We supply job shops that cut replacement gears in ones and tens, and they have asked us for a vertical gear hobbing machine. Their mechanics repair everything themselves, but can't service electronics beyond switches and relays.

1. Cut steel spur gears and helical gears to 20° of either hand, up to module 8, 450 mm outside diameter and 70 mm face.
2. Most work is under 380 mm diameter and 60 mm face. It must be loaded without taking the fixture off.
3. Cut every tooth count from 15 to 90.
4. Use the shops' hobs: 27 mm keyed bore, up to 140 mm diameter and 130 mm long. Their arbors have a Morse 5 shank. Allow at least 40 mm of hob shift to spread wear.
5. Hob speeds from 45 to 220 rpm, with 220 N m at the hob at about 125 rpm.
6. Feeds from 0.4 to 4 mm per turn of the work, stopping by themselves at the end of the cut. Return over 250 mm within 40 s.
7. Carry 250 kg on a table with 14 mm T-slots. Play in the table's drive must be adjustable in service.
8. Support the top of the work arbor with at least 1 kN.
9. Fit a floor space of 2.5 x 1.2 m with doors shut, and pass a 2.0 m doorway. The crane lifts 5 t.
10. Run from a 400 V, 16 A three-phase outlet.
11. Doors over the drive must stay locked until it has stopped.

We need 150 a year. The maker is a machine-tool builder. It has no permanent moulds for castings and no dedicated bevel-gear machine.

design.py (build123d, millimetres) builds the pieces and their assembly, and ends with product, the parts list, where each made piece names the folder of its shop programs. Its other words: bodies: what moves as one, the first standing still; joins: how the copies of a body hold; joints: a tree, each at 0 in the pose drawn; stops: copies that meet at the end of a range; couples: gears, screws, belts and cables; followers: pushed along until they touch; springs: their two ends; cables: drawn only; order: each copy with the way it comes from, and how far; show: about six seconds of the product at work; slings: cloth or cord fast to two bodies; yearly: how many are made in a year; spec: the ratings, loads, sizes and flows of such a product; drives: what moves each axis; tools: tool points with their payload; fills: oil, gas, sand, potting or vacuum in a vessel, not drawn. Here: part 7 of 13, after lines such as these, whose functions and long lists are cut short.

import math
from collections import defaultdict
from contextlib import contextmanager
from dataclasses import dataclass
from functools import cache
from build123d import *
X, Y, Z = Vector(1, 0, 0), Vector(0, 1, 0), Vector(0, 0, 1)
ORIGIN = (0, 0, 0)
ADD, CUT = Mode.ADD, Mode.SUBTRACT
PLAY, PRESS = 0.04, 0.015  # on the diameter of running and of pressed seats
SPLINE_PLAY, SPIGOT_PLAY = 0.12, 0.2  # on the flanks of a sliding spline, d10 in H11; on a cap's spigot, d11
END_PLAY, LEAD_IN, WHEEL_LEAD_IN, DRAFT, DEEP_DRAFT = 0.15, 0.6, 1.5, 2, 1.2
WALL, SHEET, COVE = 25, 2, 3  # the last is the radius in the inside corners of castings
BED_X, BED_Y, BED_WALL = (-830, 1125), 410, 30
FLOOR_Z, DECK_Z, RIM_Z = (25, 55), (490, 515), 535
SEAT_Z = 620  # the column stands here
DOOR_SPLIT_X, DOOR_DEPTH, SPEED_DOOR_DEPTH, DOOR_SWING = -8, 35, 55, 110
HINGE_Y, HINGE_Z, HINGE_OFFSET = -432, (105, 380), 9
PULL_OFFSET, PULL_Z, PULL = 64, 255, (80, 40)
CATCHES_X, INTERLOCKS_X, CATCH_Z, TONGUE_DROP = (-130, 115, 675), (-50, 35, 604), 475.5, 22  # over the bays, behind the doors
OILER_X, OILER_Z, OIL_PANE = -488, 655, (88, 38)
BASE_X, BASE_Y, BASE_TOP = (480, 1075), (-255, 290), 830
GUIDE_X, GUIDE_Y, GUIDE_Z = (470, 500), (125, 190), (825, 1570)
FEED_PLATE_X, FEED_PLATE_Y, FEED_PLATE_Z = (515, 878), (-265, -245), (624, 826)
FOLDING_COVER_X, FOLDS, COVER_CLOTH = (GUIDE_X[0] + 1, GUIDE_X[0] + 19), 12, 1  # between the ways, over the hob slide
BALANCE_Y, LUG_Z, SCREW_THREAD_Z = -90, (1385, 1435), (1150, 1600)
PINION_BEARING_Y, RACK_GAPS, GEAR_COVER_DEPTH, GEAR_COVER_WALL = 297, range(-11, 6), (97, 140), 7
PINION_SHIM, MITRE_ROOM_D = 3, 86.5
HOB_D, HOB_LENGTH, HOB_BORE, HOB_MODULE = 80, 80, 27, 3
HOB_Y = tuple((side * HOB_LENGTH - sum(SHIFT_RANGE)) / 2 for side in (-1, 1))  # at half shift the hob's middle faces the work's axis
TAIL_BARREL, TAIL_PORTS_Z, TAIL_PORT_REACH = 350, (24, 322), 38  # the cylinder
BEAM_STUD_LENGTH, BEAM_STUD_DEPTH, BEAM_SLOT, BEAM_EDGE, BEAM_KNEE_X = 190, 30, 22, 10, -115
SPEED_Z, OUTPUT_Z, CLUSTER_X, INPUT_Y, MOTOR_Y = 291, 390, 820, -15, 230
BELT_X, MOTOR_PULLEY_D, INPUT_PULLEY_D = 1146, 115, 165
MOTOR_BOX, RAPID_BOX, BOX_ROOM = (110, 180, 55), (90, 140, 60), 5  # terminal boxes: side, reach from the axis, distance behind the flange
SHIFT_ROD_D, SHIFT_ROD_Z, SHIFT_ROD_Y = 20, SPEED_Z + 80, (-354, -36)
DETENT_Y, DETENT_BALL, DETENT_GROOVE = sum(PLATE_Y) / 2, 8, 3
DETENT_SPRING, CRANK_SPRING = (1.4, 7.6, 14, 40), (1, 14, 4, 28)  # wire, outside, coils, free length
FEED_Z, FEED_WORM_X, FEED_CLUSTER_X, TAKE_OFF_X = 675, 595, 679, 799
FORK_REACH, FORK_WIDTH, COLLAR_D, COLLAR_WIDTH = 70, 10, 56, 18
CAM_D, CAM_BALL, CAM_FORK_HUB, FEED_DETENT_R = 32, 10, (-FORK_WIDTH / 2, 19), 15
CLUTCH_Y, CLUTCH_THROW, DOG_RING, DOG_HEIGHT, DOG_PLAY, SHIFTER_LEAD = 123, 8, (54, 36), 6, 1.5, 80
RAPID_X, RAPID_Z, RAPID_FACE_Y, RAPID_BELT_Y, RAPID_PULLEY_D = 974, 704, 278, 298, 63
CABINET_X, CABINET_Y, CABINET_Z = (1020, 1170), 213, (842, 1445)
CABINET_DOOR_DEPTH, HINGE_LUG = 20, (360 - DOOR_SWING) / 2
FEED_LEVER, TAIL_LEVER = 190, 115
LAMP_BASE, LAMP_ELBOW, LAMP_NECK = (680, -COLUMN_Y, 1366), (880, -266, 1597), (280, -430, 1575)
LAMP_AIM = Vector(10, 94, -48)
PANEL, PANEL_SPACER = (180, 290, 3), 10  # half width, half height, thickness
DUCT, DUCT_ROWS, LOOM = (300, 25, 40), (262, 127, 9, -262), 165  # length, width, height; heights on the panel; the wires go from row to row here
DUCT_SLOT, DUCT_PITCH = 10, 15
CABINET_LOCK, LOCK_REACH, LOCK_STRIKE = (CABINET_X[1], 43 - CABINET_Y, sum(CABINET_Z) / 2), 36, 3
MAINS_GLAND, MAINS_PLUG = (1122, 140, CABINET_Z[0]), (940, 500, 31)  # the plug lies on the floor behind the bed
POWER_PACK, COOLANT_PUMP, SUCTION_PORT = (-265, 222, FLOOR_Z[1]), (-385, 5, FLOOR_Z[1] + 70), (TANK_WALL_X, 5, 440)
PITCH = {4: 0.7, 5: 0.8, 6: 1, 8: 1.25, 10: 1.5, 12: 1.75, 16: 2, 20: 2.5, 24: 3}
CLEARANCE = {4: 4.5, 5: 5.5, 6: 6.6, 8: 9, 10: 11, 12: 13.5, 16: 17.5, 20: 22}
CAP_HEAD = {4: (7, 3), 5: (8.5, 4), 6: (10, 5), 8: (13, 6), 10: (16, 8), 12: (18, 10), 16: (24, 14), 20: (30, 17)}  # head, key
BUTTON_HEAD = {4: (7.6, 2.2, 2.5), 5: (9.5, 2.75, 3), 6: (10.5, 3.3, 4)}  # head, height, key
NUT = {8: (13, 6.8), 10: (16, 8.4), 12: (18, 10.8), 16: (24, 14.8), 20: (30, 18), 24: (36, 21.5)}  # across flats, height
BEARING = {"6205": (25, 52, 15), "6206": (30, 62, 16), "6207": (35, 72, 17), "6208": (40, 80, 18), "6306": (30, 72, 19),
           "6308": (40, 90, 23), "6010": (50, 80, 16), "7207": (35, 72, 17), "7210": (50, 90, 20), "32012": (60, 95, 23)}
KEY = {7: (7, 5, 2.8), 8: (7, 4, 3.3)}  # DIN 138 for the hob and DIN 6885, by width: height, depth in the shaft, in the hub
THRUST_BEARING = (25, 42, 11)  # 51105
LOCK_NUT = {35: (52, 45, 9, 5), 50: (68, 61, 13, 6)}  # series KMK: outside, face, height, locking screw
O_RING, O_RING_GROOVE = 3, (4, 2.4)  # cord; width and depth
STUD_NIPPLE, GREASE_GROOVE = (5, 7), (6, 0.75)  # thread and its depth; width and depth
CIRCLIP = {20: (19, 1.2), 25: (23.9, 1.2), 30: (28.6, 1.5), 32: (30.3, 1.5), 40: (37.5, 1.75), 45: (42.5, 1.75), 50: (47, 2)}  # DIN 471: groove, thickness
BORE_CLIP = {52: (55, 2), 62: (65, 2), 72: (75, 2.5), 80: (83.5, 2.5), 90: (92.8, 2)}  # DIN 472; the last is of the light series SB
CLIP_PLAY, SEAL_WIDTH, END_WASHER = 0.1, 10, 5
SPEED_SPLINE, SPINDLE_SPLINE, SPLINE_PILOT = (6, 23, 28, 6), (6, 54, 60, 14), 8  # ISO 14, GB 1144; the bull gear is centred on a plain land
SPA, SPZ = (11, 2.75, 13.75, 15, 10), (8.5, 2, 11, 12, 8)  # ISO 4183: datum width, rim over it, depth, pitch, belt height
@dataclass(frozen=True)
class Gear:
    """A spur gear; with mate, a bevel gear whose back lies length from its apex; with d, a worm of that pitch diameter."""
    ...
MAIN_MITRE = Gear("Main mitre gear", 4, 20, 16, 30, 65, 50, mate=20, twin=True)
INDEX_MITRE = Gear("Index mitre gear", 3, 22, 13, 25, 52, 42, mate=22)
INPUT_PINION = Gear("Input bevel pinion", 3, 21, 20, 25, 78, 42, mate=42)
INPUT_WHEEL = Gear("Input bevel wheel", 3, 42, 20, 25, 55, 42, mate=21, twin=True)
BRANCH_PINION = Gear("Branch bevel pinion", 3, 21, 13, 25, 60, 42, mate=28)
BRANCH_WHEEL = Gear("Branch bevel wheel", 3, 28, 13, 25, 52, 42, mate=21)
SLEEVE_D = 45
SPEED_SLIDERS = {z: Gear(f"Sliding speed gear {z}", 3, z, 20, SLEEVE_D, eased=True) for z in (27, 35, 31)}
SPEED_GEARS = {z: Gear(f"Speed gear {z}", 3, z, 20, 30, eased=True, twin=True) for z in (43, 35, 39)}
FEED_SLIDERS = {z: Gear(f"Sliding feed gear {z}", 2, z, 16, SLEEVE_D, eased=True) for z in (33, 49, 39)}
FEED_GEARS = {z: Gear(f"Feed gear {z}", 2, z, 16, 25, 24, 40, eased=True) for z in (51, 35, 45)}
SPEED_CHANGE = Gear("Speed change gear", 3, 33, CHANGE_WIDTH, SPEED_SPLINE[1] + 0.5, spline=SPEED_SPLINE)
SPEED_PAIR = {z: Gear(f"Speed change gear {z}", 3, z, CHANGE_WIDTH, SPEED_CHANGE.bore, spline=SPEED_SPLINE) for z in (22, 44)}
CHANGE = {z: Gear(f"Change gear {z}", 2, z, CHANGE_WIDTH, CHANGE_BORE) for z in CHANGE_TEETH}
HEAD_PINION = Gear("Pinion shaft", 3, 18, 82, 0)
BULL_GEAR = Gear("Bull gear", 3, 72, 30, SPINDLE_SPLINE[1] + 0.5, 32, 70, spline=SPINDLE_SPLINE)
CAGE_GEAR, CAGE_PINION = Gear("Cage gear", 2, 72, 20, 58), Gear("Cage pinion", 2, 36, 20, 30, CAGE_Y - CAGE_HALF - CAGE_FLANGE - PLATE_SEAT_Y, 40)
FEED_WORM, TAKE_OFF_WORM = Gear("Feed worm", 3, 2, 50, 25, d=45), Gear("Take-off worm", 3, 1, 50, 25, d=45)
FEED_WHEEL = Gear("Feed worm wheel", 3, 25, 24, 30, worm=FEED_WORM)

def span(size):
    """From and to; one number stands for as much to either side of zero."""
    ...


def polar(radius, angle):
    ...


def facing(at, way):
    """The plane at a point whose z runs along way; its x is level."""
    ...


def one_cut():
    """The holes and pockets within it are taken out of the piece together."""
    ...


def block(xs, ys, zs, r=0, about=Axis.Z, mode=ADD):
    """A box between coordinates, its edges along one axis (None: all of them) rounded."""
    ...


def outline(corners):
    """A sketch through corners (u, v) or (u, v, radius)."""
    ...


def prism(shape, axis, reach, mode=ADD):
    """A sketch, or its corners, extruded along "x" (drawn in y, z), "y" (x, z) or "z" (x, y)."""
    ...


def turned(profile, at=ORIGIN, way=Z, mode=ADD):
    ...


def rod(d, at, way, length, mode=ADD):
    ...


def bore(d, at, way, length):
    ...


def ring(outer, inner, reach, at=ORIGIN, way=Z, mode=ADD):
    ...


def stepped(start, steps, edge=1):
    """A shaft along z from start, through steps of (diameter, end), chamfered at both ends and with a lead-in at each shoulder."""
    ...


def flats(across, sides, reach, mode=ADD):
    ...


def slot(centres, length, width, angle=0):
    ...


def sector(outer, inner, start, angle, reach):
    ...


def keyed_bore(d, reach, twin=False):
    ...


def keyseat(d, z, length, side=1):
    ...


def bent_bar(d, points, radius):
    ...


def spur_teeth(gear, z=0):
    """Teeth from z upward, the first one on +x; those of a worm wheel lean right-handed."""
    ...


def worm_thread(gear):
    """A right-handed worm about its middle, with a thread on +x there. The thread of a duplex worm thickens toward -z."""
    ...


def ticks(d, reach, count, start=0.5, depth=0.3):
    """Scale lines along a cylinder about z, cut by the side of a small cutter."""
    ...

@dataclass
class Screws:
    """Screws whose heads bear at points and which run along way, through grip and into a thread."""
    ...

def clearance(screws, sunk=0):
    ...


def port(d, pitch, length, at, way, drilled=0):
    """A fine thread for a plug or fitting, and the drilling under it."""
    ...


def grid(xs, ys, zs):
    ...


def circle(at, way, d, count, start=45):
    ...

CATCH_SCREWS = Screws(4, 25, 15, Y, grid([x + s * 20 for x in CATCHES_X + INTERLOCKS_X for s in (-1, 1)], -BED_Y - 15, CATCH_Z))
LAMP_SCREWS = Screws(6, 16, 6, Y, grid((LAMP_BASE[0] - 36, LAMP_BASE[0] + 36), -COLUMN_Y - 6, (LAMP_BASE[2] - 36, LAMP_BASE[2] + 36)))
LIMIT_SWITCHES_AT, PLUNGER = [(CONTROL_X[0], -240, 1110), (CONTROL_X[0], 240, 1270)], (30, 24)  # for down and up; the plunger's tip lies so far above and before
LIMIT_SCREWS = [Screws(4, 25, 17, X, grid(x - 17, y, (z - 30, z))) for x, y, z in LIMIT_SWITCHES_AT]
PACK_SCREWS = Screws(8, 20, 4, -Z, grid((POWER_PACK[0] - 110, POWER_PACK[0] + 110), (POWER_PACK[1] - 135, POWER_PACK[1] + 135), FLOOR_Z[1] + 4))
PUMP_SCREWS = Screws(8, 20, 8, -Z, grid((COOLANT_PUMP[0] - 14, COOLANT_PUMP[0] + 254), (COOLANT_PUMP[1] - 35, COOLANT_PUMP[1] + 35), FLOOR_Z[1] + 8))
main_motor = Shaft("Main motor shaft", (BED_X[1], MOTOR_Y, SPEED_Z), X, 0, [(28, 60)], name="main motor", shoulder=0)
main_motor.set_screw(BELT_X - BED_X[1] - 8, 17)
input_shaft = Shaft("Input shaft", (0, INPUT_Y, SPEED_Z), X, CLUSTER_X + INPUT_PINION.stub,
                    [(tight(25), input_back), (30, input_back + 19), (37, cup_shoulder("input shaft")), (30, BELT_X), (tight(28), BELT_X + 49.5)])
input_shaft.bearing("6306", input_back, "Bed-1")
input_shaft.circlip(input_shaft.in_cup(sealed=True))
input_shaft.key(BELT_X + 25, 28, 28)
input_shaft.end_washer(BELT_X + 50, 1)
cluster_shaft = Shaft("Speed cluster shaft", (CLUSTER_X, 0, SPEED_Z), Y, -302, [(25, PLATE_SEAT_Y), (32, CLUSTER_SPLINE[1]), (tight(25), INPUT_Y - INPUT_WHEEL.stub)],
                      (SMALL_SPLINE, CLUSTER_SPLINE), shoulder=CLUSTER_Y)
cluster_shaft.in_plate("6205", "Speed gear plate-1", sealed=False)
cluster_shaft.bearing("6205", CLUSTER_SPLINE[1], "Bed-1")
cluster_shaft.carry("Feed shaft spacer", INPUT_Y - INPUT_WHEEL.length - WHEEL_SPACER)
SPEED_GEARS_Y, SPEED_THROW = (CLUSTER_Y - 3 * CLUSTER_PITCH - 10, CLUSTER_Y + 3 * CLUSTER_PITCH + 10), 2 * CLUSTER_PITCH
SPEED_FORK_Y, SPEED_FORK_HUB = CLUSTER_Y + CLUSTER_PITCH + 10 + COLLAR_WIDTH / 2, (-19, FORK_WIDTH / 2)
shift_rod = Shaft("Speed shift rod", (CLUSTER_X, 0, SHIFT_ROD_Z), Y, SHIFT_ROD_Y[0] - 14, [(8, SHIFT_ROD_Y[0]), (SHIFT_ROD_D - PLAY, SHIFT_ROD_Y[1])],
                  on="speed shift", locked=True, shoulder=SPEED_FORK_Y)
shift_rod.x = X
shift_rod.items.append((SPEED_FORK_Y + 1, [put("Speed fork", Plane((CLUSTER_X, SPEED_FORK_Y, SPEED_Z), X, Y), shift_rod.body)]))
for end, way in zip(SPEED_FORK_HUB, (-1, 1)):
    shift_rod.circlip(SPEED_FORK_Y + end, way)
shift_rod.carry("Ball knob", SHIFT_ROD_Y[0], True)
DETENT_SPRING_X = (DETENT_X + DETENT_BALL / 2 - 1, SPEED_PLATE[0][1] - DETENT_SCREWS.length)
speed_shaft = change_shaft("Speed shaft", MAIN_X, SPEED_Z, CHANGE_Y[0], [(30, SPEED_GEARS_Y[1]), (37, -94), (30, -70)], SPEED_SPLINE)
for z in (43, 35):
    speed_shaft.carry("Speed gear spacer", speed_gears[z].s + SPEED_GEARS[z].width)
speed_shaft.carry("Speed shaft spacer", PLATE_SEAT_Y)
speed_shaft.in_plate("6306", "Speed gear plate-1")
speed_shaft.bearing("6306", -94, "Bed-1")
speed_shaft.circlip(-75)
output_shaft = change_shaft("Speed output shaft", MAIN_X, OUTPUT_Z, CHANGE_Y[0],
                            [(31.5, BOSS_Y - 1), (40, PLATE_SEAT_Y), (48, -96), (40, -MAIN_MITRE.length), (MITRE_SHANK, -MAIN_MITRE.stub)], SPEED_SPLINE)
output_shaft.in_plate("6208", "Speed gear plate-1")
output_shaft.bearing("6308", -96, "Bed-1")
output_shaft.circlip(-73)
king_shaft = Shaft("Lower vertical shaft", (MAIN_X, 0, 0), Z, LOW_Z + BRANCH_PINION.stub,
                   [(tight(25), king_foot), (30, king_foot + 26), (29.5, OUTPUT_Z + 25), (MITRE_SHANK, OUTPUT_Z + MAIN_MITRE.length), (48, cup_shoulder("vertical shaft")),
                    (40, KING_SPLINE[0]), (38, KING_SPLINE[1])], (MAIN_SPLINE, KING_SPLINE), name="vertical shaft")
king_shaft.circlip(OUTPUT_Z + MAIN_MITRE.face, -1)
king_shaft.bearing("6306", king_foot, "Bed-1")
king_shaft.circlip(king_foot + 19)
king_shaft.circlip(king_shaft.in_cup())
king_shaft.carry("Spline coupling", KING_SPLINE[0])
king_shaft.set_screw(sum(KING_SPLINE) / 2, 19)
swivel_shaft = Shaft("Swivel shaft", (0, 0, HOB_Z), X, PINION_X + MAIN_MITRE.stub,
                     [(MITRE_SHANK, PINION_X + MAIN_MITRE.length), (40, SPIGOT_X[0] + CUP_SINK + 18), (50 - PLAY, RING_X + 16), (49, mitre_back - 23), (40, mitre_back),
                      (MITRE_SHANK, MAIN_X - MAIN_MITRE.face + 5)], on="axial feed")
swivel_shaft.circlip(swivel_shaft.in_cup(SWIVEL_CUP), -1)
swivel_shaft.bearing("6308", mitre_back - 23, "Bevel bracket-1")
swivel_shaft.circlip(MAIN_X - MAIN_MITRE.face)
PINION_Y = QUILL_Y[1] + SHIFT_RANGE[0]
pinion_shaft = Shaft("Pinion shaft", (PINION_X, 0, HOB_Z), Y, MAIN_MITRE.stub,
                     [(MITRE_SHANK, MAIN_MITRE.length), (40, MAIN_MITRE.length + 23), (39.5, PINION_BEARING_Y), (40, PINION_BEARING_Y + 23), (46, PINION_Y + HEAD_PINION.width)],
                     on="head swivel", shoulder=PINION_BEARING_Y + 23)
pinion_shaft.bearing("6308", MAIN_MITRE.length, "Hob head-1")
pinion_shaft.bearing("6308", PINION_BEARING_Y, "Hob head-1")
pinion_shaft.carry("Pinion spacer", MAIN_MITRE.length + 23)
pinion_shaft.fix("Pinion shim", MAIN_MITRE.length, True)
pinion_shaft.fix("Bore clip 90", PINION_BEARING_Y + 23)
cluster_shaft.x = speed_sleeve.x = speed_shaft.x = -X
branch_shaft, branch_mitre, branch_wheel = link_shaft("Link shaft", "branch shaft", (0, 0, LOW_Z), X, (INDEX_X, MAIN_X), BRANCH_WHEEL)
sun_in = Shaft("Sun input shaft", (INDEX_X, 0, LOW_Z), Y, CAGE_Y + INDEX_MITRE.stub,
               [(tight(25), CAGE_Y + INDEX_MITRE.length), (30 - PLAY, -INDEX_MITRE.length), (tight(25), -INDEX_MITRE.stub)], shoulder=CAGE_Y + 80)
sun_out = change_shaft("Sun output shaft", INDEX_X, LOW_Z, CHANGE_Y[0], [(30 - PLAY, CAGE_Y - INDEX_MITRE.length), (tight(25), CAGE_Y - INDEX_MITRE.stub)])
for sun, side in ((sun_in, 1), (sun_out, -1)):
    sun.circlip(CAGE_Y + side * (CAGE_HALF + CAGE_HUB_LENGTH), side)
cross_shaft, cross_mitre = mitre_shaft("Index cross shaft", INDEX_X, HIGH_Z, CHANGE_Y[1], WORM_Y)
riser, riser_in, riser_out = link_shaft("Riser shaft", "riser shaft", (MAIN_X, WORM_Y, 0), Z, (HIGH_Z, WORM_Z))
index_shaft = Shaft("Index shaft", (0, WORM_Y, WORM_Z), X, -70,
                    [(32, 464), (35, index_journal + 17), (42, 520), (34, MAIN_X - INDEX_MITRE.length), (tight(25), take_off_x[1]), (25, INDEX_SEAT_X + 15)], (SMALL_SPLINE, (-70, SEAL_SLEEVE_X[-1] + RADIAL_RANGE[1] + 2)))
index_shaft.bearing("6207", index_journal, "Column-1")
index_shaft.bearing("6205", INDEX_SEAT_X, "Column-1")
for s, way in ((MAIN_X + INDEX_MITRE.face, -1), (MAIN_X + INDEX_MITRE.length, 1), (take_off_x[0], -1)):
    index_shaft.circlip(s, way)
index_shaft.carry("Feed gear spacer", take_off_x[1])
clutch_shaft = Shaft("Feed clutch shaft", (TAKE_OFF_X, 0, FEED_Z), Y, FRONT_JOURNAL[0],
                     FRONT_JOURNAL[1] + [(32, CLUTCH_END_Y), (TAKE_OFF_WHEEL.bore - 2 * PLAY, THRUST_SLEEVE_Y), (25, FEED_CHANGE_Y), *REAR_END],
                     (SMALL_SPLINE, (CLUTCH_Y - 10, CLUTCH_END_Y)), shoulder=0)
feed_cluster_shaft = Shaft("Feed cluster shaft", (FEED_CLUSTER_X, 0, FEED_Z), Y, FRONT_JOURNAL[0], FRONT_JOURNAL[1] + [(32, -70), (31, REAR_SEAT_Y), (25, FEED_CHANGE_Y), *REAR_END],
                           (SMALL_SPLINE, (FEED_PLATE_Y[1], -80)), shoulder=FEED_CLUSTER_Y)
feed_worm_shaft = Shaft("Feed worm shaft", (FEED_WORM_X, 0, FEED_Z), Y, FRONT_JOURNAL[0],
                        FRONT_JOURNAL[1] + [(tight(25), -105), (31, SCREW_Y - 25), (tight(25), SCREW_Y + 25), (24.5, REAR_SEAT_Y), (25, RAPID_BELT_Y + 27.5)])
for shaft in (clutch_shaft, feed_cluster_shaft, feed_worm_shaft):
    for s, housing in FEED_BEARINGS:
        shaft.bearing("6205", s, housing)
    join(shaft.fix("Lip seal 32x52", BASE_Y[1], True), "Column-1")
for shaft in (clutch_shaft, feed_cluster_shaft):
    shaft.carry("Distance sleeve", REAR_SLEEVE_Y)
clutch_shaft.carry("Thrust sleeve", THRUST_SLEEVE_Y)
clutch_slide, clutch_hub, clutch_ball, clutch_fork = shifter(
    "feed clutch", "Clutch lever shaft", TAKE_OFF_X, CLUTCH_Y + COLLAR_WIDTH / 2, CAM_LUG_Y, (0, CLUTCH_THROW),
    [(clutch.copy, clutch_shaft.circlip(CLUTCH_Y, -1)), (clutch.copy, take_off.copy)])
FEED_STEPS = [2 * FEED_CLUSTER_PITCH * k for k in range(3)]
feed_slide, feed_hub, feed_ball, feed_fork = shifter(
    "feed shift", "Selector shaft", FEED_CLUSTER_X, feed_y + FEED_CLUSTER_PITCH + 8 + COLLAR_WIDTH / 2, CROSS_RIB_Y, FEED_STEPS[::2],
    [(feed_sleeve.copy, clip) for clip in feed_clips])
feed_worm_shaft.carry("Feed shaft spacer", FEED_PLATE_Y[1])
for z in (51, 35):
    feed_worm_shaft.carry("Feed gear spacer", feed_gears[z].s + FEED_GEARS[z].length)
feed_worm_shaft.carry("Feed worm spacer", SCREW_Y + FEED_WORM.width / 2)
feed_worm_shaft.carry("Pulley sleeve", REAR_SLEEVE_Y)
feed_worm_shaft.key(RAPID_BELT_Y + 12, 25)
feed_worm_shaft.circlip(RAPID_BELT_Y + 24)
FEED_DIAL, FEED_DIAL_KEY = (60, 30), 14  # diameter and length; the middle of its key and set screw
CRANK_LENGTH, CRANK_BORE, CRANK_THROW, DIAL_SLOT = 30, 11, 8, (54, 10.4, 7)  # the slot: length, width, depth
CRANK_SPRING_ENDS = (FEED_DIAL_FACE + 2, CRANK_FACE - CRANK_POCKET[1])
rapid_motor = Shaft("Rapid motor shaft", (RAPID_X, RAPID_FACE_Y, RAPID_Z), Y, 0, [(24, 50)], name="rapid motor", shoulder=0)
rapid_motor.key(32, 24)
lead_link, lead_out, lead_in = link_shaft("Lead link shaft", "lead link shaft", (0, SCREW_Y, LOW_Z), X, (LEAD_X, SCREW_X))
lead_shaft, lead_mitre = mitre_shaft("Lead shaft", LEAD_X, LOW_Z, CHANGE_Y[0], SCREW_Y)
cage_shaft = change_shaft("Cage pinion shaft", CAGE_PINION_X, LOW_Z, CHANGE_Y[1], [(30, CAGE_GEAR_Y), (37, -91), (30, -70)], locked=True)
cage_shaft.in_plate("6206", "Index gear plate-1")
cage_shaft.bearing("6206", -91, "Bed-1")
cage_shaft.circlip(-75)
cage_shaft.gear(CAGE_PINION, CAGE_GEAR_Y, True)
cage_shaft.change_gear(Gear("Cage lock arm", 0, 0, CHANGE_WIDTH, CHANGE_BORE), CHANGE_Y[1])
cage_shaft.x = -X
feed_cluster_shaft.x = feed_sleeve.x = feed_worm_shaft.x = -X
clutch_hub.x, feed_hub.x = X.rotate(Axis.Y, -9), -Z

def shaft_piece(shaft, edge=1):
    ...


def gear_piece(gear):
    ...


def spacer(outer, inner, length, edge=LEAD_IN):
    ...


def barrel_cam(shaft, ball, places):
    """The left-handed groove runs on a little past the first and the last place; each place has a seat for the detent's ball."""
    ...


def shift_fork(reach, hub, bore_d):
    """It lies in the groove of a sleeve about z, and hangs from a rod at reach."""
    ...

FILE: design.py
def make_shift_fork():
    top, half = -FORK_REACH - CAM_D / 2 - 20, CAM_D / 2 + 7
    side = [(32, 4, 3), (32, -25, 20), (half, 20 - FORK_REACH, 20), (half, top, 12)]
    with BuildPart() as fork:
        prism(side + [(-x, y, r) for x, y, r in side[::-1]], "z", FORK_WIDTH / 2)
        prism([(-half, half - FORK_REACH, 20), (half, half - FORK_REACH, 20), (half, top, 12), (-half, top, 12)], "z", CAM_FORK_HUB)
        prism(slot([(0, 20)], SLEEVE_D + 41, SLEEVE_D + 1, 90), "z", FORK_WIDTH, CUT)
        bore(CAM_D, (0, -FORK_REACH, CAM_FORK_HUB[0]), Z, CAM_FORK_HUB[1] - CAM_FORK_HUB[0])
        port(12, PITCH[12], 17, (0, top, sum(CAM_FORK_HUB) / 2), Y, 24)  # for the ball and its screw
    return fork.part


def make_speed_fork():
    return shift_fork(SHIFT_ROD_Z - SPEED_Z, SPEED_FORK_HUB, SHIFT_ROD_D)


def make_speed_shift_rod():
    r = SHIFT_ROD_D / 2
    with BuildPart() as piece:
        add(shaft_piece(shift_rod))
        turned([(r, -DETENT_GROOVE), (r, DETENT_GROOVE), (r + 1 - DETENT_GROOVE, 1), (r + 1 - DETENT_GROOVE, -1)], [(0, 0, DETENT_Y + k * SPEED_THROW) for k in (-1, 0, 1)], mode=CUT)
    return piece.part


def make_lever_hub():
    with BuildPart() as hub:
        turned([(0, 0), (29, 0), (29, 44, 6), (0, 44)])
        keyed_bore(25, (0, 44))
        bore(12, (0, 0, 35), X, 30)
    return hub.part


def make_feed_dial():
    d, length = FEED_DIAL
    with BuildPart() as dial:
        stepped(0, [FEED_DIAL], 2)
        keyed_bore(25, (0, length))
        ticks(d, (0, 5.5), 15)  # 0.05 each
        bore(8, (0, 0, FEED_DIAL_KEY), X, d / 2)
        prism(slot([(0, 0)], *DIAL_SLOT[:2], 90), "z", (length - DIAL_SLOT[2], length), CUT)
    return dial.part


def lever_rod(length):
    with BuildPart() as lever:
        stepped(-11, [(12, -3), (9.4, 0), (15, length), (9.4, length + 3), (12, length + 18)])
    return lever.part


def make_feed_lever():
    return lever_rod(FEED_LEVER)


def make_tail_clamp_lever():
    return lever_rod(TAIL_LEVER)


def groove_corners(section, d, z, low, high):
    return [(d / 2 + h, z + side * (section[0] / 2 + h * math.tan(math.radians(18)))) for h, side in ((high, -1), (low, -1), (low, 1), (high, 1))]


def groove_places(section, count):
    return [12 - count + 1 + section[3] * k for k in range(count)]


def pulley(section, count, d, shaft_d, hub=0):
    """With a hub, it is held by a set screw on the key."""
    grooves = groove_places(section, count)
    width, rim = grooves[0] + grooves[-1], d / 2 + section[1]
    with BuildPart() as wheel:
        stepped(-hub, [(54, 0)] * bool(hub) + [(2 * rim, width)])
        for z in grooves:
            turned(groove_corners(section, d, z, section[1] - section[2], section[1] + 1), mode=CUT)
        keyed_bore(shaft_d, (-hub, width))
        if hub:
            bore(8, (0, 0, -hub / 2), X, 27)
    return wheel.part


def make_motor_pulley():
    return pulley(SPA, 3, MOTOR_PULLEY_D, 28 - PRESS, 16)


def make_input_pulley():
    return pulley(SPA, 3, INPUT_PULLEY_D, 28)


def make_rapid_motor_pulley():
    return pulley(SPZ, 1, RAPID_PULLEY_D, 24 - PRESS)


def make_rapid_pulley():
    return pulley(SPZ, 1, 2 * RAPID_PULLEY_D, 25)


def make_branch_bevel_pinion():
    return gear_piece(BRANCH_PINION)


def make_branch_bevel_wheel():
    return gear_piece(BRANCH_WHEEL)


def make_bull_gear():
    with BuildPart() as gear:
        add(gear_piece(BULL_GEAR))
        bore(SPINDLE_SPLINE[2], (0, 0, BULL_GEAR.length), -Z, SPLINE_PILOT)
    return gear.part


def make_cage_pinion():
    return gear_piece(CAGE_PINION)


def make_cage_pinion_shaft():
    return shaft_piece(cage_shaft)


def make_change_gear_24():
    return gear_piece(CHANGE[24])


def make_change_gear_30():
    return gear_piece(CHANGE[30])


def make_change_gear_36():
    return gear_piece(CHANGE[36])


def make_change_gear_40():
    return gear_piece(CHANGE[40])


def make_change_gear_45():
    return gear_piece(CHANGE[45])


def make_change_gear_48():
    return gear_piece(CHANGE[48])


def make_change_gear_50():
    return gear_piece(CHANGE[50])


def make_change_gear_54():
    return gear_piece(CHANGE[54])


def make_change_gear_56():
    return gear_piece(CHANGE[56])


def make_change_gear_58():
    return gear_piece(CHANGE[58])


def make_change_gear_60():
    return gear_piece(CHANGE[60])


def make_change_gear_62():
    return gear_piece(CHANGE[62])


def make_change_gear_64():
    return gear_piece(CHANGE[64])


def make_change_gear_65():
    return gear_piece(CHANGE[65])


def make_change_gear_66():
    return gear_piece(CHANGE[66])


def make_change_gear_68():
    return gear_piece(CHANGE[68])


def make_change_gear_69():
    return gear_piece(CHANGE[69])


def make_change_gear_70():
    return gear_piece(CHANGE[70])


def make_change_gear_72():
    return gear_piece(CHANGE[72])


def make_change_gear_74():
    return gear_piece(CHANGE[74])


def make_change_gear_80():
    return gear_piece(CHANGE[80])


def make_change_gear_82():
    return gear_piece(CHANGE[82])


def make_change_gear_84():
    return gear_piece(CHANGE[84])


def make_change_gear_86():
    return gear_piece(CHANGE[86])


def make_change_gear_94():
    return gear_piece(CHANGE[94])


def make_change_gear_95():
    return gear_piece(CHANGE[95])


def make_change_gear_96():
    return gear_piece(CHANGE[96])


def make_clutch_lever_shaft():
    return barrel_cam(clutch_hub, clutch_ball, (0, CLUTCH_THROW))


def make_feed_cluster_shaft():
    return shaft_piece(feed_cluster_shaft)


def make_feed_clutch_shaft():
    return shaft_piece(clutch_shaft)


def make_feed_gear_35():
    return gear_piece(FEED_GEARS[35])


def make_feed_gear_45():
    return gear_piece(FEED_GEARS[45])


def make_feed_gear_51():
    return gear_piece(FEED_GEARS[51])


def make_feed_worm():
    return gear_piece(FEED_WORM)


def make_feed_worm_shaft():
    return shaft_piece(feed_worm_shaft)


def make_feed_worm_wheel():
    return gear_piece(FEED_WHEEL)


def make_pinion_spacer():
    return spacer(50, 41, PINION_BEARING_Y - MAIN_MITRE.length - 23)


def make_pinion_shim():
    """Its thickness sets the mesh of the head's mitre gears."""
    return spacer(90 - SPIGOT_PLAY, 78, PINION_SHIM, 0.2)


def make_index_cross_shaft():
    return shaft_piece(cross_shaft)


def make_index_mitre_gear():
    return gear_piece(INDEX_MITRE)


def make_index_shaft():
    return shaft_piece(index_shaft)


def make_input_bevel_pinion():
    return gear_piece(INPUT_PINION)


def make_input_bevel_wheel():
    return gear_piece(INPUT_WHEEL)


def make_input_shaft():
    return shaft_piece(input_shaft)


def make_lead_link_shaft():
    return shaft_piece(lead_link)


def make_lead_shaft():
    return shaft_piece(lead_shaft)


def make_link_shaft():
    return shaft_piece(branch_shaft)


def make_lower_vertical_shaft():
    return shaft_piece(king_shaft)


def make_main_mitre_gear():
    return gear_piece(MAIN_MITRE)


def make_pinion_shaft():
    """The pinion is cut on the shaft, and is as wide as the bull gear and the hob shift together."""
    with BuildPart() as shaft:
        add(shaft_piece(pinion_shaft))
        spur_teeth(HEAD_PINION, PINION_Y)
    return shaft.part


def make_riser_shaft():
    return shaft_piece(riser)


def make_selector_shaft():
    return barrel_cam(feed_hub, feed_ball, FEED_STEPS)


def make_sliding_feed_gear_33():
    return gear_piece(FEED_SLIDERS[33])


def make_sliding_feed_gear_39():
    return gear_piece(FEED_SLIDERS[39])


def make_sliding_feed_gear_49():
    return gear_piece(FEED_SLIDERS[49])

def make_sliding_speed_gear_27():
    return gear_piece(SPEED_SLIDERS[27])


def make_sliding_speed_gear_31():
    return gear_piece(SPEED_SLIDERS[31])


def make_sliding_speed_gear_35():
    return gear_piece(SPEED_SLIDERS[35])


def make_speed_change_gear():
    return gear_piece(SPEED_CHANGE)


def make_speed_change_gear_22():
    return gear_piece(SPEED_PAIR[22])


def make_speed_change_gear_44():
    return gear_piece(SPEED_PAIR[44])


def make_speed_cluster_shaft():
    return shaft_piece(cluster_shaft)


def make_speed_gear_35():
    return gear_piece(SPEED_GEARS[35])


def make_speed_gear_39():
    return gear_piece(SPEED_GEARS[39])


def make_speed_gear_43():
    return gear_piece(SPEED_GEARS[43])


def make_speed_output_shaft():
    return shaft_piece(output_shaft)


def make_speed_shaft():
    return shaft_piece(speed_shaft)


def make_sun_input_shaft():
    return shaft_piece(sun_in)


def make_sun_output_shaft():
    return shaft_piece(sun_out)


def make_swivel_shaft():
    return shaft_piece(swivel_shaft)


# ---------------------------------------------------------------- bought parts
def belt(section, d1, d2, distance):
    """A belt round pulleys at the origin and on +x."""
    lean = math.degrees(math.acos((d1 - d2) / 2 / distance))

    def cut_at(d, x, angle):
        wedge = groove_corners(section, d, 0, section[1] - section[4], section[1])
        return Pos(x, 0, 0) * Rot(0, 0, angle) * (Plane.XZ * outline(wedge))

    with BuildPart() as loop:
        revolve(cut_at(d1, 0, lean), Axis.Z, 360 - 2 * lean)
        for side in (-1, 1):
            extrude(cut_at(d1, 0, side * lean), distance * math.sin(math.radians(lean)), dir=(*polar(1, side * (lean - 90)), 0))
        revolve(cut_at(d2, distance, -lean), Axis((distance, 0, 0), Z), 2 * lean)
    return loop.part


def make_main_belt():
    return belt(SPA, INPUT_PULLEY_D, MOTOR_PULLEY_D, MOTOR_Y - INPUT_Y)


def make_rapid_belt():
    return belt(SPZ, 2 * RAPID_PULLEY_D, RAPID_PULLEY_D, math.hypot(RAPID_X - FEED_WORM_X, RAPID_Z - FEED_Z))


def motor_case(flange, thick, spigot, hole_circle, hole, d, length, shaft_d):
    with BuildPart() as case:
        stepped(-length, [(d, 70 - length), (d - 24, -60), (spigot - 10, -thick), (flange, 0), (spigot - PRESS, 3)])
        with Locations((0, 0, (10 - length) / 2)):
            with PolarLocations(d / 2 - 8, 24):
                Box(15, 3, length - 130)
        bore(hole, circle(ORIGIN, Z, hole_circle, 4), -Z, thick)
        bore(shaft_d + PLAY, (0, 0, 3), -Z, 103)
    return case.part


def terminal_box(box, up):
    """On a motor's side, toward +y or -y, with its gland toward the fan."""
    side, reach, behind = box
    block(side / 2, (up * reach * 0.4, up * reach), (-behind - side, -behind), 6, Axis.Y)
    rod(24, box_gland(box, up), Z, 20)


def box_gland(box, up):
    side, reach, behind = box
    return 0, up * (reach - 28), -behind - side - 20


def make_main_motor():
    with BuildPart() as motor:
        add(motor_case(250, 11, 180, 215, 14.5, 220, 335, 28))
        terminal_box(MOTOR_BOX, 1)
    return motor.part


def make_main_motor_shaft():
    """With the key that it comes with, DIN 6885 8x7x50."""
    (d, _), (height, depth, _) = main_motor.steps[0], KEY[8]
    with BuildPart() as rotor:
        stepped(-100, main_motor.steps)
        prism(slot([(0, 30)], 50, 8, 90), "x", (d / 2 - depth, d / 2 - depth + height))
    return rotor.part


def make_rapid_motor():
    with BuildPart() as motor:
        add(motor_case(140, 16, 95, 115, 8, 170, 265, 24))
        terminal_box(RAPID_BOX, -1)
    return motor.part


def make_rapid_motor_shaft():
    with BuildPart() as rotor:
        stepped(-100, rapid_motor.steps)
        keyseat(*rapid_motor.keyseats[0])
    return rotor.part


def cylinder_barrel(length):
    with BuildPart() as barrel:
        block(25, 50, (0, 12), 8)
        rod(50, ORIGIN, Z, length)
        bore(40, (0, 0, 15), Z, length - 35)
        bore(22, (0, 0, length), -Z, 20)
        bore(CLEARANCE[8], grid(0, (-38, 38), 0), Z, 12)
    return barrel.part


def cylinder_rod(length):
    with BuildPart() as piston:
        stepped(-length, [(40 - PLAY, 20 - length), (22 - PLAY, 0)])
        bore(12, ORIGIN, -Z, 26)
    return piston.part


def make_balance_cylinder():
    return cylinder_barrel(400)


def make_balance_rod():
    return cylinder_rod(420)


def make_tail_cylinder():
    ports = [(-TAIL_PORT_REACH, 0, z) for z in TAIL_PORTS_Z]
    with BuildPart() as barrel:
        add(cylinder_barrel(TAIL_BARREL))
        rod(20, ports, X, TAIL_PORT_REACH - 22)
        bore(8, ports, X, TAIL_PORT_REACH)
    return barrel.part


def make_tail_rod():
    return cylinder_rod(495)


def make_power_pack():
    with BuildPart() as pack:
        block(150, 148, (0, 4), 8)
        block(150, 120, (4, 165), 10)  # tank
        rod(124, (-140, -50, 225), X, 230)  # motor
        rod(80, (90, -50, 225), X, 105)  # gear pumps for pressure and for scavenging
        turned([(0, 4), (25, 4), (25, 30), (8, 30), (8, 195), (0, 195)], (178, -50, 0))  # strainer and pipe, which take the spent oil from the bed's floor
        block((-120, 60), (35, 105), (165, 235), 4)  # relief valve and pressure switch
        rod(55, (105, 70, 165), Z, 95)  # filter
        bore(CLEARANCE[8], [Vector(p) - Vector(POWER_PACK) for p in PACK_SCREWS.points], -Z, 4)
    return pack.part


def make_coolant_pump():
    foot = FLOOR_Z[1] - COOLANT_PUMP[2]
    with BuildPart() as pump:
        stepped(0, [(112, 55), (70, 80), (120, 240)], 4)
        block(50, (foot, foot + 8), (-28, 268), 10, Axis.Y)
        block(25, (foot, -40), (100, 220))
        rod(28, [(x, 0, 28) for x in (-22, 22)], Y, 78)  # suction and delivery
        bore(CLEARANCE[8], [facing(COOLANT_PUMP, X).to_local_coords(Vector(p)) for p in PUMP_SCREWS.points], -Y, 8)
    return pump.part


def make_tailstock_valve():
    with BuildPart() as valve:
        turned([(0, 0), (60, 0), (60, 6), (44, 6), (44, 22), (41, 24), (10, 24), (10, 50), (0, 50)])
        bore(CLEARANCE[6], circle(ORIGIN, Z, 104, 2, 0), Z, 6)
        bore(8, circle(ORIGIN, Z, 32, 2, 0), Z, 12)
    return valve.part


def make_tailstock_valve_handle():
    with BuildPart() as handle:
        turned([(0, 24), (41, 24), (41, 62, 8), (0, 62)])
        rod(10, (0, 0, 42), Y, 105)
        turned([(0, 95), (7, 95), (12, 130, 6), (0, 130)], (0, 0, 42), Y)
        bore(20 + PLAY, ORIGIN, Z, 50 + PLAY)
    return handle.part


def make_hob():
    length = HOB_Y[1] - HOB_Y[0]
    gash = outline([(HOB_D / 2 - 12, 0), (HOB_D / 2 + 2, 0), (HOB_D / 2 + 1, 9), (HOB_D / 2 - 12, 3)])
    with BuildSketch() as gashes:
        with PolarLocations(0, 10, 7):
            add(gash)
    with BuildPart() as hob:
        worm_thread(Gear("Hob", HOB_MODULE, 1, length - 8, HOB_BORE, d=HOB_D - 2 * HOB_MODULE))
        Cylinder(22, length)
        with one_cut():
            prism(gashes.sketch, "z", length / 2, CUT)
            keyed_bore(HOB_BORE, span(length / 2))
    return hob.part


def bearing_ring(number, inner):
    d, outside, width = BEARING[number]
    race = d + 0.32 * (outside - d)
    with BuildPart() as piece:
        fit, r, corner = (d / 2, race / 2, 1) if inner else (outside / 2, (race + PLAY) / 2, -1)
        turned([(fit, 1), (fit + corner, 0), (r, 0), (r, width / 2 - 3), (r + 1.5, width / 2), (r, width / 2 + 3), (r, width),
                (fit + corner, width), (fit, width - 1)])
    return piece.part


def make_thrust_shaft_ring():
    d, outside, width = THRUST_BEARING
    return spacer(outside - 0.5, d, width - 4)


def make_thrust_housing_ring():
    d, outside, _ = THRUST_BEARING
    return spacer(outside, d + 1, 4)


def cap_screw(d, length):
    head, key = CAP_HEAD[d]
    with BuildPart() as screw:
        stepped(-length, [(d, 0), (head, d)], 0.6)
        flats(key, 6, (0.45 * d, d), CUT)
    return screw.part


def button_screw(d, length):
    head, height, key = BUTTON_HEAD[d]
    with BuildPart() as screw:
        turned([(0, -length), (d / 2, -length), (d / 2, 0), (head / 2, 0), (head / 2, 0.35 * height, 0.3 * height), (0.22 * head, height), (0, height)])
        flats(key, 6, (0.4 * height, height), CUT)
    return screw.part


def hex_nut(d):
    across, full = NUT[d]
    with BuildPart() as nut:
        stepped(0, [(1.16 * across, full)], 0.085 * across)
        flats(across, 6, (0, full), Mode.INTERSECT)
        bore(d, ORIGIN, Z, full)
    return nut.part


def plain_ring(outer, inner, height):
    with BuildPart() as piece:
        ring(outer, inner, (0, height))
    return piece.part


def parallel_key(width, length):
    with BuildPart() as key:
        prism(slot([(0, 0)], length, width, 90), "x", (0, KEY[width][0]))
    return key.part


def make_ring_nut_m22():
    return plain_ring(29, 22, 6)


def make_ring_nut_m63():
    return plain_ring(74, 63, 6)


def make_large_washer_m12():
    return plain_ring(37, 13, 3)


def clip_ring(groove, band, thick):
    """An open ring with two eyes; its band lies outside the groove's diameter, or inside if negative."""
    with BuildPart() as clip:
        sector(groove + 2 * band, groove, 12, 336, (0, thick))
        eyes = [(*polar(groove / 2 + band * 0.8, side * 16), 0) for side in (-1, 1)]
        rod(1.3 * abs(band), eyes, Z, thick)
        bore(2, eyes, Z, thick)
    return clip.part


def circlip(d):
    return clip_ring(CIRCLIP[d][0], round(1 + d / 15, 1), CIRCLIP[d][1])


def bore_clip(d):
    return clip_ring(BORE_CLIP[d][0], -round(1 + d / 15, 1), BORE_CLIP[d][1])


def lip_seal(d, outside):
    """DIN 3760 A, its open side toward +z."""
    r, rim = d / 2, outside / 2
    with BuildPart() as seal:
        turned([(r + 2, 0), (rim, 0), (rim, SEAL_WIDTH - 1), (rim - 0.5, SEAL_WIDTH), (rim - 2, SEAL_WIDTH), (rim - 2, 2), (r + 4, 2),
                (r + 3, SEAL_WIDTH - 2), (r + 1, SEAL_WIDTH - 2), (r, SEAL_WIDTH - 3)])
    return seal.part


def make_sealing_cap_52():
    with BuildPart() as cap:
        stepped(0, [(52, SEAL_WIDTH)])
        bore(47, (0, 0, 2), Z, SEAL_WIDTH)
    return cap.part


def screw_plug(d, head, key):
    with BuildPart() as plug:
        stepped(-12, [(d, 0), (head, 4)], LEAD_IN)
        flats(key, 6, (-4, 4), CUT)
    return plug.part


def make_drain_plug():
    return screw_plug(16, 21, 8)


def make_filler_plug():
    return screw_plug(27, 32, 12)


def make_oil_block():
    with BuildPart() as manifold:
        block(39, 9, (0, 16), 2)
        rod(9, grid((-19.5, -6.5, 6.5, 19.5), 0, 16), Z, 14)  # metering outlets
        rod(10, (-49, 0, 8), X, 98)  # inlet at either end
        bore(CLEARANCE[6], grid((-32, 32), 0, 0), Z, 16)
    return manifold.part


def make_oil_fitting():
    with BuildPart() as fitting:
        stepped(-8, [(8, 16)], LEAD_IN)
        for reach in ((0, 5), (8, 16)):
            flats(11, 6, reach)
        bore(3, (0, 0, -8), Z, 24)
    return fitting.part


def make_ball_knob():
    with BuildPart() as knob:
        with Locations((0, 0, 13)):
            Sphere(16)
        split(bisect_by=Plane.XY)
        bore(8, ORIGIN, Z, 16)
    return knob.part


def make_detent_ball():
    with BuildPart() as ball:
        Sphere(DETENT_BALL / 2)
    return ball.part


def coil_spring(spring, length):
    wire, outside, _, _ = spring
    return plain_ring(outside, outside - 2 * wire, length)


def make_detent_spring():
    """With its 78 N the clutch's detent holds 1.1 N m without friction; the feed lever's weight gives 0.46."""
    return coil_spring(DETENT_SPRING, DETENT_SPRING_X[1] - DETENT_SPRING_X[0])


def make_crank_spring():
    return coil_spring(CRANK_SPRING, CRANK_SPRING_ENDS[0] - CRANK_SPRING_ENDS[1])


def door_fitting(nose):
    """It is screwed to the bed's face over a bay."""
    with BuildPart() as fitting:
        block(28, 6, (0, 20), 2)
        if nose:
            block(13, (-6, 1), (20, DOOR_DEPTH - SHEET))
        clearance(Screws(4, 25, CATCH_SCREWS.grip, -Z, grid((-20, 20), 0, CATCH_SCREWS.grip)), 5)
    return fitting.part


def make_door_catch():
    return door_fitting(True)


def make_door_switch():
    """A guard lock: a spring bolts the door's tongue in its slot until the solenoid is fed."""
    with BuildPart() as lock:
        add(door_fitting(False))
        block(28, (-70, -4), (0, 20), 2)
        block(9, (-TONGUE_DROP - 2.5, -TONGUE_DROP + 2.5), (2, 20), mode=CUT)
    return lock.part


def make_lock_tongue():
    """It stands on the inside of a door; the guard lock's bolt goes through its window."""
    reach = DOOR_DEPTH - SHEET - 4
    with BuildPart() as tongue:
        block(18, 8, (0, 3), 2)
        block(7, 1.5, (3, reach))
        block(3.5, 1.5, (reach - 11, reach - 4), mode=CUT)
    return tongue.part


def make_t_nut_m6():
    """DIN 508, for a slot of 8."""
    with BuildPart() as nut:
        block(6.5, 6.5, (-6, 0))
        block(3.85, 6.5, (0, 4))
        bore(6, (0, 0, -6), Z, 10)
    return nut.part


def make_sill_seal():
    """It is squeezed between the feed plate and the bed."""
    with BuildPart() as strip:
        block((FEED_PLATE_X[0] + 7, FEED_PLATE_X[1] - 7), (BASE_Y[0] + 5, FEED_PLATE_Y[1]), (SEAT_Z, SEAT_Z + 5))
    return strip.part


def lock_nut(d):
    """A slotted nut that locks itself: its own set screw presses a threaded insert onto the shaft's thread."""
    outside, face, height, screw = LOCK_NUT[d]
    with BuildPart() as nut:
        turned([(d / 2, 0), (face / 2, 0), (outside / 2, 1.5), (outside / 2, height), (d / 2, height)])
        with PolarLocations(outside / 2, 4, 45):
            Box(5, 6, 3 * height, mode=CUT)
        head = facing((d / 2 + 7, 0, height / 2), X)
        bore(screw, head.origin, X, outside)
        with BuildSketch(head):
            RegularPolygon(screw / 4, 6, major_radius=False)
        extrude(amount=-2.5, mode=CUT)
    return nut.part


def o_ring(d):
    with BuildPart() as seal:
        Torus((d + O_RING) / 2, O_RING / 2)
    return seal.part


def make_cam_ball():
    with BuildPart() as ball:
        Sphere(CAM_BALL / 2)
    return ball.part


def make_clutch_sensor():
    with BuildPart() as sensor:
        stepped(-39.5, [(8, 4)], LEAD_IN)
        flats(13, 6, (0, 3))
    return sensor.part


def make_t_bolt_m12x50():
    with BuildPart() as bolt:
        flats(22, 4, (-8, 0))
        stepped(-2, [(12, 50)])
    return bolt.part


def dowel(d, length):
    with BuildPart() as pin:
        stepped(0, [(d, length)], d / 10)
    return pin.part


def make_beam_stud():
    with BuildPart() as stud:
        stepped(-BEAM_STUD_LENGTH, [(20, 0)])
    return stud.part


def set_screw(d, length):
    with BuildPart() as screw:
        stepped(-length, [(d, 0)], 0.6)
        flats(d / 2, 6, (-d / 2, 0), CUT)
    return screw.part


def make_folding_cover():
    """Pleated cloth between two end plates; it keeps chips from the feed screw and the vertical shaft."""
    (front, back), low, high = FOLDING_COVER_X, LUG_Z[1] + SHEET, GUIDE_Z[1] - SHEET
    pleats = [(front if k % 2 else back - 3 * COVER_CLOTH, low + (high - low) * k / (2 * FOLDS)) for k in range(2 * FOLDS + 1)]
    with BuildPart() as cover:
        prism(pleats + [(x + 3 * COVER_CLOTH, z) for x, z in pleats[::-1]], "y", GUIDE_Y[0] - 2)
        for z in (low - SHEET, high):
            block(FOLDING_COVER_X, GUIDE_Y[0] - 2, (z, z + SHEET))
    return cover.part


def make_way_wiper():
    with BuildPart() as wiper:
        block(30, (-15, 15), (0, 8), 2)
        bore(CLEARANCE[5], grid((-15, 15), 0, 0), Z, 8)
    return wiper.part


def make_oil_window():
    with BuildPart() as window:
        block(68, 41, (0, 8), 12)
        prism(slot([(0, 0)], *OIL_PANE), "z", (3, 8), CUT)
        prism(slot([(0, 0)], *(size - 8 for size in OIL_PANE)), "z", (0, 3), CUT)
        bore(CLEARANCE[5], grid((-55, 55), (-28, 28), 0), Z, 8)
    return window.part


def make_oil_window_pane():
    with BuildPart() as pane:
        prism(slot([(0, 0)], *OIL_PANE), "z", (3, 6))
    return pane.part


def make_mains_plug():
    """IEC 60309-2, 16 A, three poles and earth."""
    collar, mouth = 95, 131
    with BuildPart() as plug:
        turned([(0, 0), (13, 0), (16, 22), (22, 30, 6), (26, collar - 8), (MAINS_PLUG[2], collar - 8), (MAINS_PLUG[2], collar), (24.75, collar), (24.75, mouth), (0, mouth)])
        bore(43, (0, 0, collar), Z, mouth - collar)
        earth, *phases = circle((0, 0, collar), Z, 21.5, 4, -90)
        rod(5, phases, Z, mouth - collar - 2)
        rod(7, earth, Z, mouth - collar - 1)
    return plug.part


def make_oil_eye():
    with BuildPart() as eye:
        turned([(0, -12), (13.5, -12), (13.5, 0), (22, 0), (22, 6, 2), (15, 6), (15, 3), (0, 3)])
    return eye.part


def make_flow_indicator():
    with BuildPart() as eye:
        turned([(0, -14), (13.5, -14), (13.5, 0), (34, 0), (34, 18, 5), (20, 18), (20, 12), (0, 12)])
    return eye.part


def make_oil_nipple():
    with BuildPart() as nipple:
        flats(11, 6, (0, 5))
        stepped(-8, [(8, 1), (4, 9), (6.5, 14)])
    return nipple.part


def make_grease_nipple():
    with BuildPart() as nipple:
        flats(7, 6, (0, 2.5))
        stepped(-5, [(STUD_NIPPLE[0], 1)], LEAD_IN)
        turned([(0, 1), (1, 1), (2.5, 2.5), (0, 2.5)], mode=CUT)
    return nipple.part


def make_drain_cock():
    with BuildPart() as cock:
        stepped(-14, [(16, 0), (24, 8), (18, 32)])
        rod(12, (0, 14, 22), -Y, 42)
        block(20, (12, 17), (18, 26), 2, Axis.Y)
    return cock.part


def make_coolant_nozzle():
    with BuildPart() as nozzle:
        stepped(-14, [(12, 0), (30, 34)])
        bent_bar(14, [(0, 0, 20), (-38, 0, 38), (-42, -45, 38), (-48, -68, 8)], 14)
        rod(40, (-42, 0, 22), (1, 0, 4), 52)  # cock
        rod(12, (-30, 0, 70), (1, 0, 2), 48)
    return nozzle.part


def hinge_pin(lug_start):
    """The lower half of a lift-off hinge with a stop lug; its leaf points to +y."""
    rod(14, ORIGIN, Z, 30)
    rod(8 - PLAY, ORIGIN, Z, 55)
    sector(14, 8.4, lug_start, HINGE_LUG, (30, 34))


def bed_hinge_pin(lug_start):
    reach = -BED_Y - HINGE_Y
    with BuildPart() as hinge:
        hinge_pin(lug_start)
        block(5, (0, reach), (0, 29))
        rod(8, (0, reach, 15), Y, 14)
    return hinge.part


def make_left_hinge_pin():
    return bed_hinge_pin(HINGE_LUG / 2)


def make_right_hinge_pin():
    return bed_hinge_pin(180 - 1.5 * HINGE_LUG)


def make_cabinet_hinge_pin():
    with BuildPart() as hinge:
        hinge_pin(180 - 1.5 * HINGE_LUG)
        block((-6, -2), (0, 12), (0, 29))
        block((-HINGE_OFFSET, -2), (8, 35), (0, 29))
    return hinge.part


def make_hinge_knuckle():
    with BuildPart() as hinge:
        rod(14, (0, 0, 34), Z, 30)
        block((0, HINGE_OFFSET), 3, (35, 64))
        sector(14, 8.4, -HINGE_LUG / 2, HINGE_LUG, (30, 34))
        bore(8, ORIGIN, Z, 57)
    return hinge.part


def make_door_pull():
    with BuildPart() as pull:
        prism(slot([(0, 0)], PULL[0] + 0.06, PULL[1] + 0.06, 90), "z", (0, 22))
        prism(slot([(0, 0)], PULL[0] + 4, PULL[1] + 4, 90), "z", (-1, 0))
        prism(slot([(0, 0)], PULL[0] - 4, PULL[1] - 4, 90), "z", (-1, 20), CUT)
    return pull.part


def make_work_lamp():
    base, neck = Vector(LAMP_BASE), Vector(LAMP_NECK) - Vector(LAMP_BASE)
    with BuildPart() as lamp:
        block(48, (-10, 0), 48, 8, Axis.Y)
        block(27, (-66, -10), 34, 10, None)
        bent_bar(22, [(10, -51, 15), Vector(LAMP_ELBOW) - base, neck], 40)
        turned([(0, -30), (32, -30, 14), (35, 22), (77, 50, 50), (84, 105), (81, 105), (70, 60), (0, 60)], neck, LAMP_AIM)
        for d, way in ((CLEARANCE[6], Y), (11, -Y)):
            bore(d, [Vector(p) - base for p in LAMP_SCREWS.points], way, LAMP_SCREWS.grip)
    return lamp.part


def panel_device(head):
    """A device for a 22.5 hole; head is the profile of what stands in front of the panel."""
    with BuildPart() as device:
        turned([(0, -42), (10, -42), (10, -14), (11, -14), (11, 0), *head])
    return device.part


def make_green_button():
    return panel_device([(15, 0), (15, 8), (12, 8), (12, 14, 2), (0, 14)])


def make_red_button():
    return make_green_button()


def make_pilot_lamp():
    return panel_device([(13, 0), (13, 4), (9, 4), (9, 10, 4), (0, 10)])


def make_stop_button():
    return panel_device([(15, 0), (15, 10), (9, 10), (9, 18), (20, 18), (20, 30, 8), (0, 30)])


def make_selector_switch():
    with BuildPart() as switch:
        add(panel_device([(15, 0), (15, 9), (0, 9)]))
        block(20, 4, (9, 26), 3)
    return switch.part


def make_isolator():
    with BuildPart() as switch:
        add(panel_device([(15, 0), (15, 6), (0, 6)]))
        block(44, 42, (0, 10), 6)
        bore(8, (0, 0, 10), -Z, 30)
    return switch.part


def make_isolator_knob():
    with BuildPart() as knob:
        turned([(0, -20), (4, -20), (4, 10), (30, 10), (28, 24, 3), (0, 24)])
        block(7, 28, (24, 42), 4)
    return knob.part


def make_pressure_gauge():
    with BuildPart() as gauge:
        turned([(0, -30), (31.5, -30), (31.5, 0), (39, 0), (38, 9, 3), (32, 9), (32, 5), (0, 5)])
        prism([(-6, -8), (-3, -10), (14, 22)], "z", (5, 6))
    return gauge.part


def make_limit_switch():
    with BuildPart() as switch:
        block(17, (-42, 12), (0, 19), 3)
        block(12, (12, 42), (0, 19), 3)
        bore(12, (0, PLUNGER[0], 4), Z, 15)
        clearance(Screws(4, 25, LIMIT_SCREWS[0].grip, -Z, grid(0, (-30, 0), LIMIT_SCREWS[0].grip)), 5)
    return switch.part


def make_limit_plunger():
    with BuildPart() as plunger:
        turned([(0, 8), (6 - PLAY, 8), (6 - PLAY, PLUNGER[1], 5), (0, PLUNGER[1])], (0, PLUNGER[0], 0))
    return plunger.part


def make_cabinet_lock():
    with BuildPart() as lock:
        stepped(-18, [(22, 0), (28, 5)])
        bore(14, (0, 0, -18), Z, 23)
    return lock.part


def make_lock_cam():
    with BuildPart() as cam:
        stepped(-LOCK_REACH - 4, [(18, -18 - PLAY), (14 - PLAY, -2)])
        flats(8, 4, (-2, 5))
        block((-36, 9), 8, (-LOCK_REACH - 4, -LOCK_REACH), 4)
    return cam.part


def make_cabinet_seal():
    """Its lip lies on the cabinet's rim, where the door squeezes it."""
    half = (CABINET_Z[1] - CABINET_Z[0]) / 2
    with BuildPart() as seal:
        block(CABINET_Y, half, (0, 1.25))
        block(CABINET_Y - SHEET, half - SHEET, (-10, 0))
        block(CABINET_Y - SHEET - 2, half - SHEET - 2, 10, mode=CUT)
    return seal.part


def make_earth_stud():
    with BuildPart() as stud:
        stepped(0, [(12, 2), (6, 15)], LEAD_IN)
        flats(10, 6, (5, 10))
    return stud.part


def make_wiring_duct():
    length, width, height = DUCT
    with BuildPart() as duct:
        block(length / 2, width / 2, (0, height))
        block(length / 2, width / 2 - 1.5, (2, height), mode=CUT)
        prism(slot([(x, height) for x in range(DUCT_PITCH - length // 2, length // 2, DUCT_PITCH)], 2 * height - 12, DUCT_SLOT, 90), "y", width, CUT)
        bore(CLEARANCE[5], grid(span(length / 2 - 15), 0, 0), Z, 2)
    return duct.part


def make_panel_spacer():
    return plain_ring(16, 8.4, PANEL_SPACER)
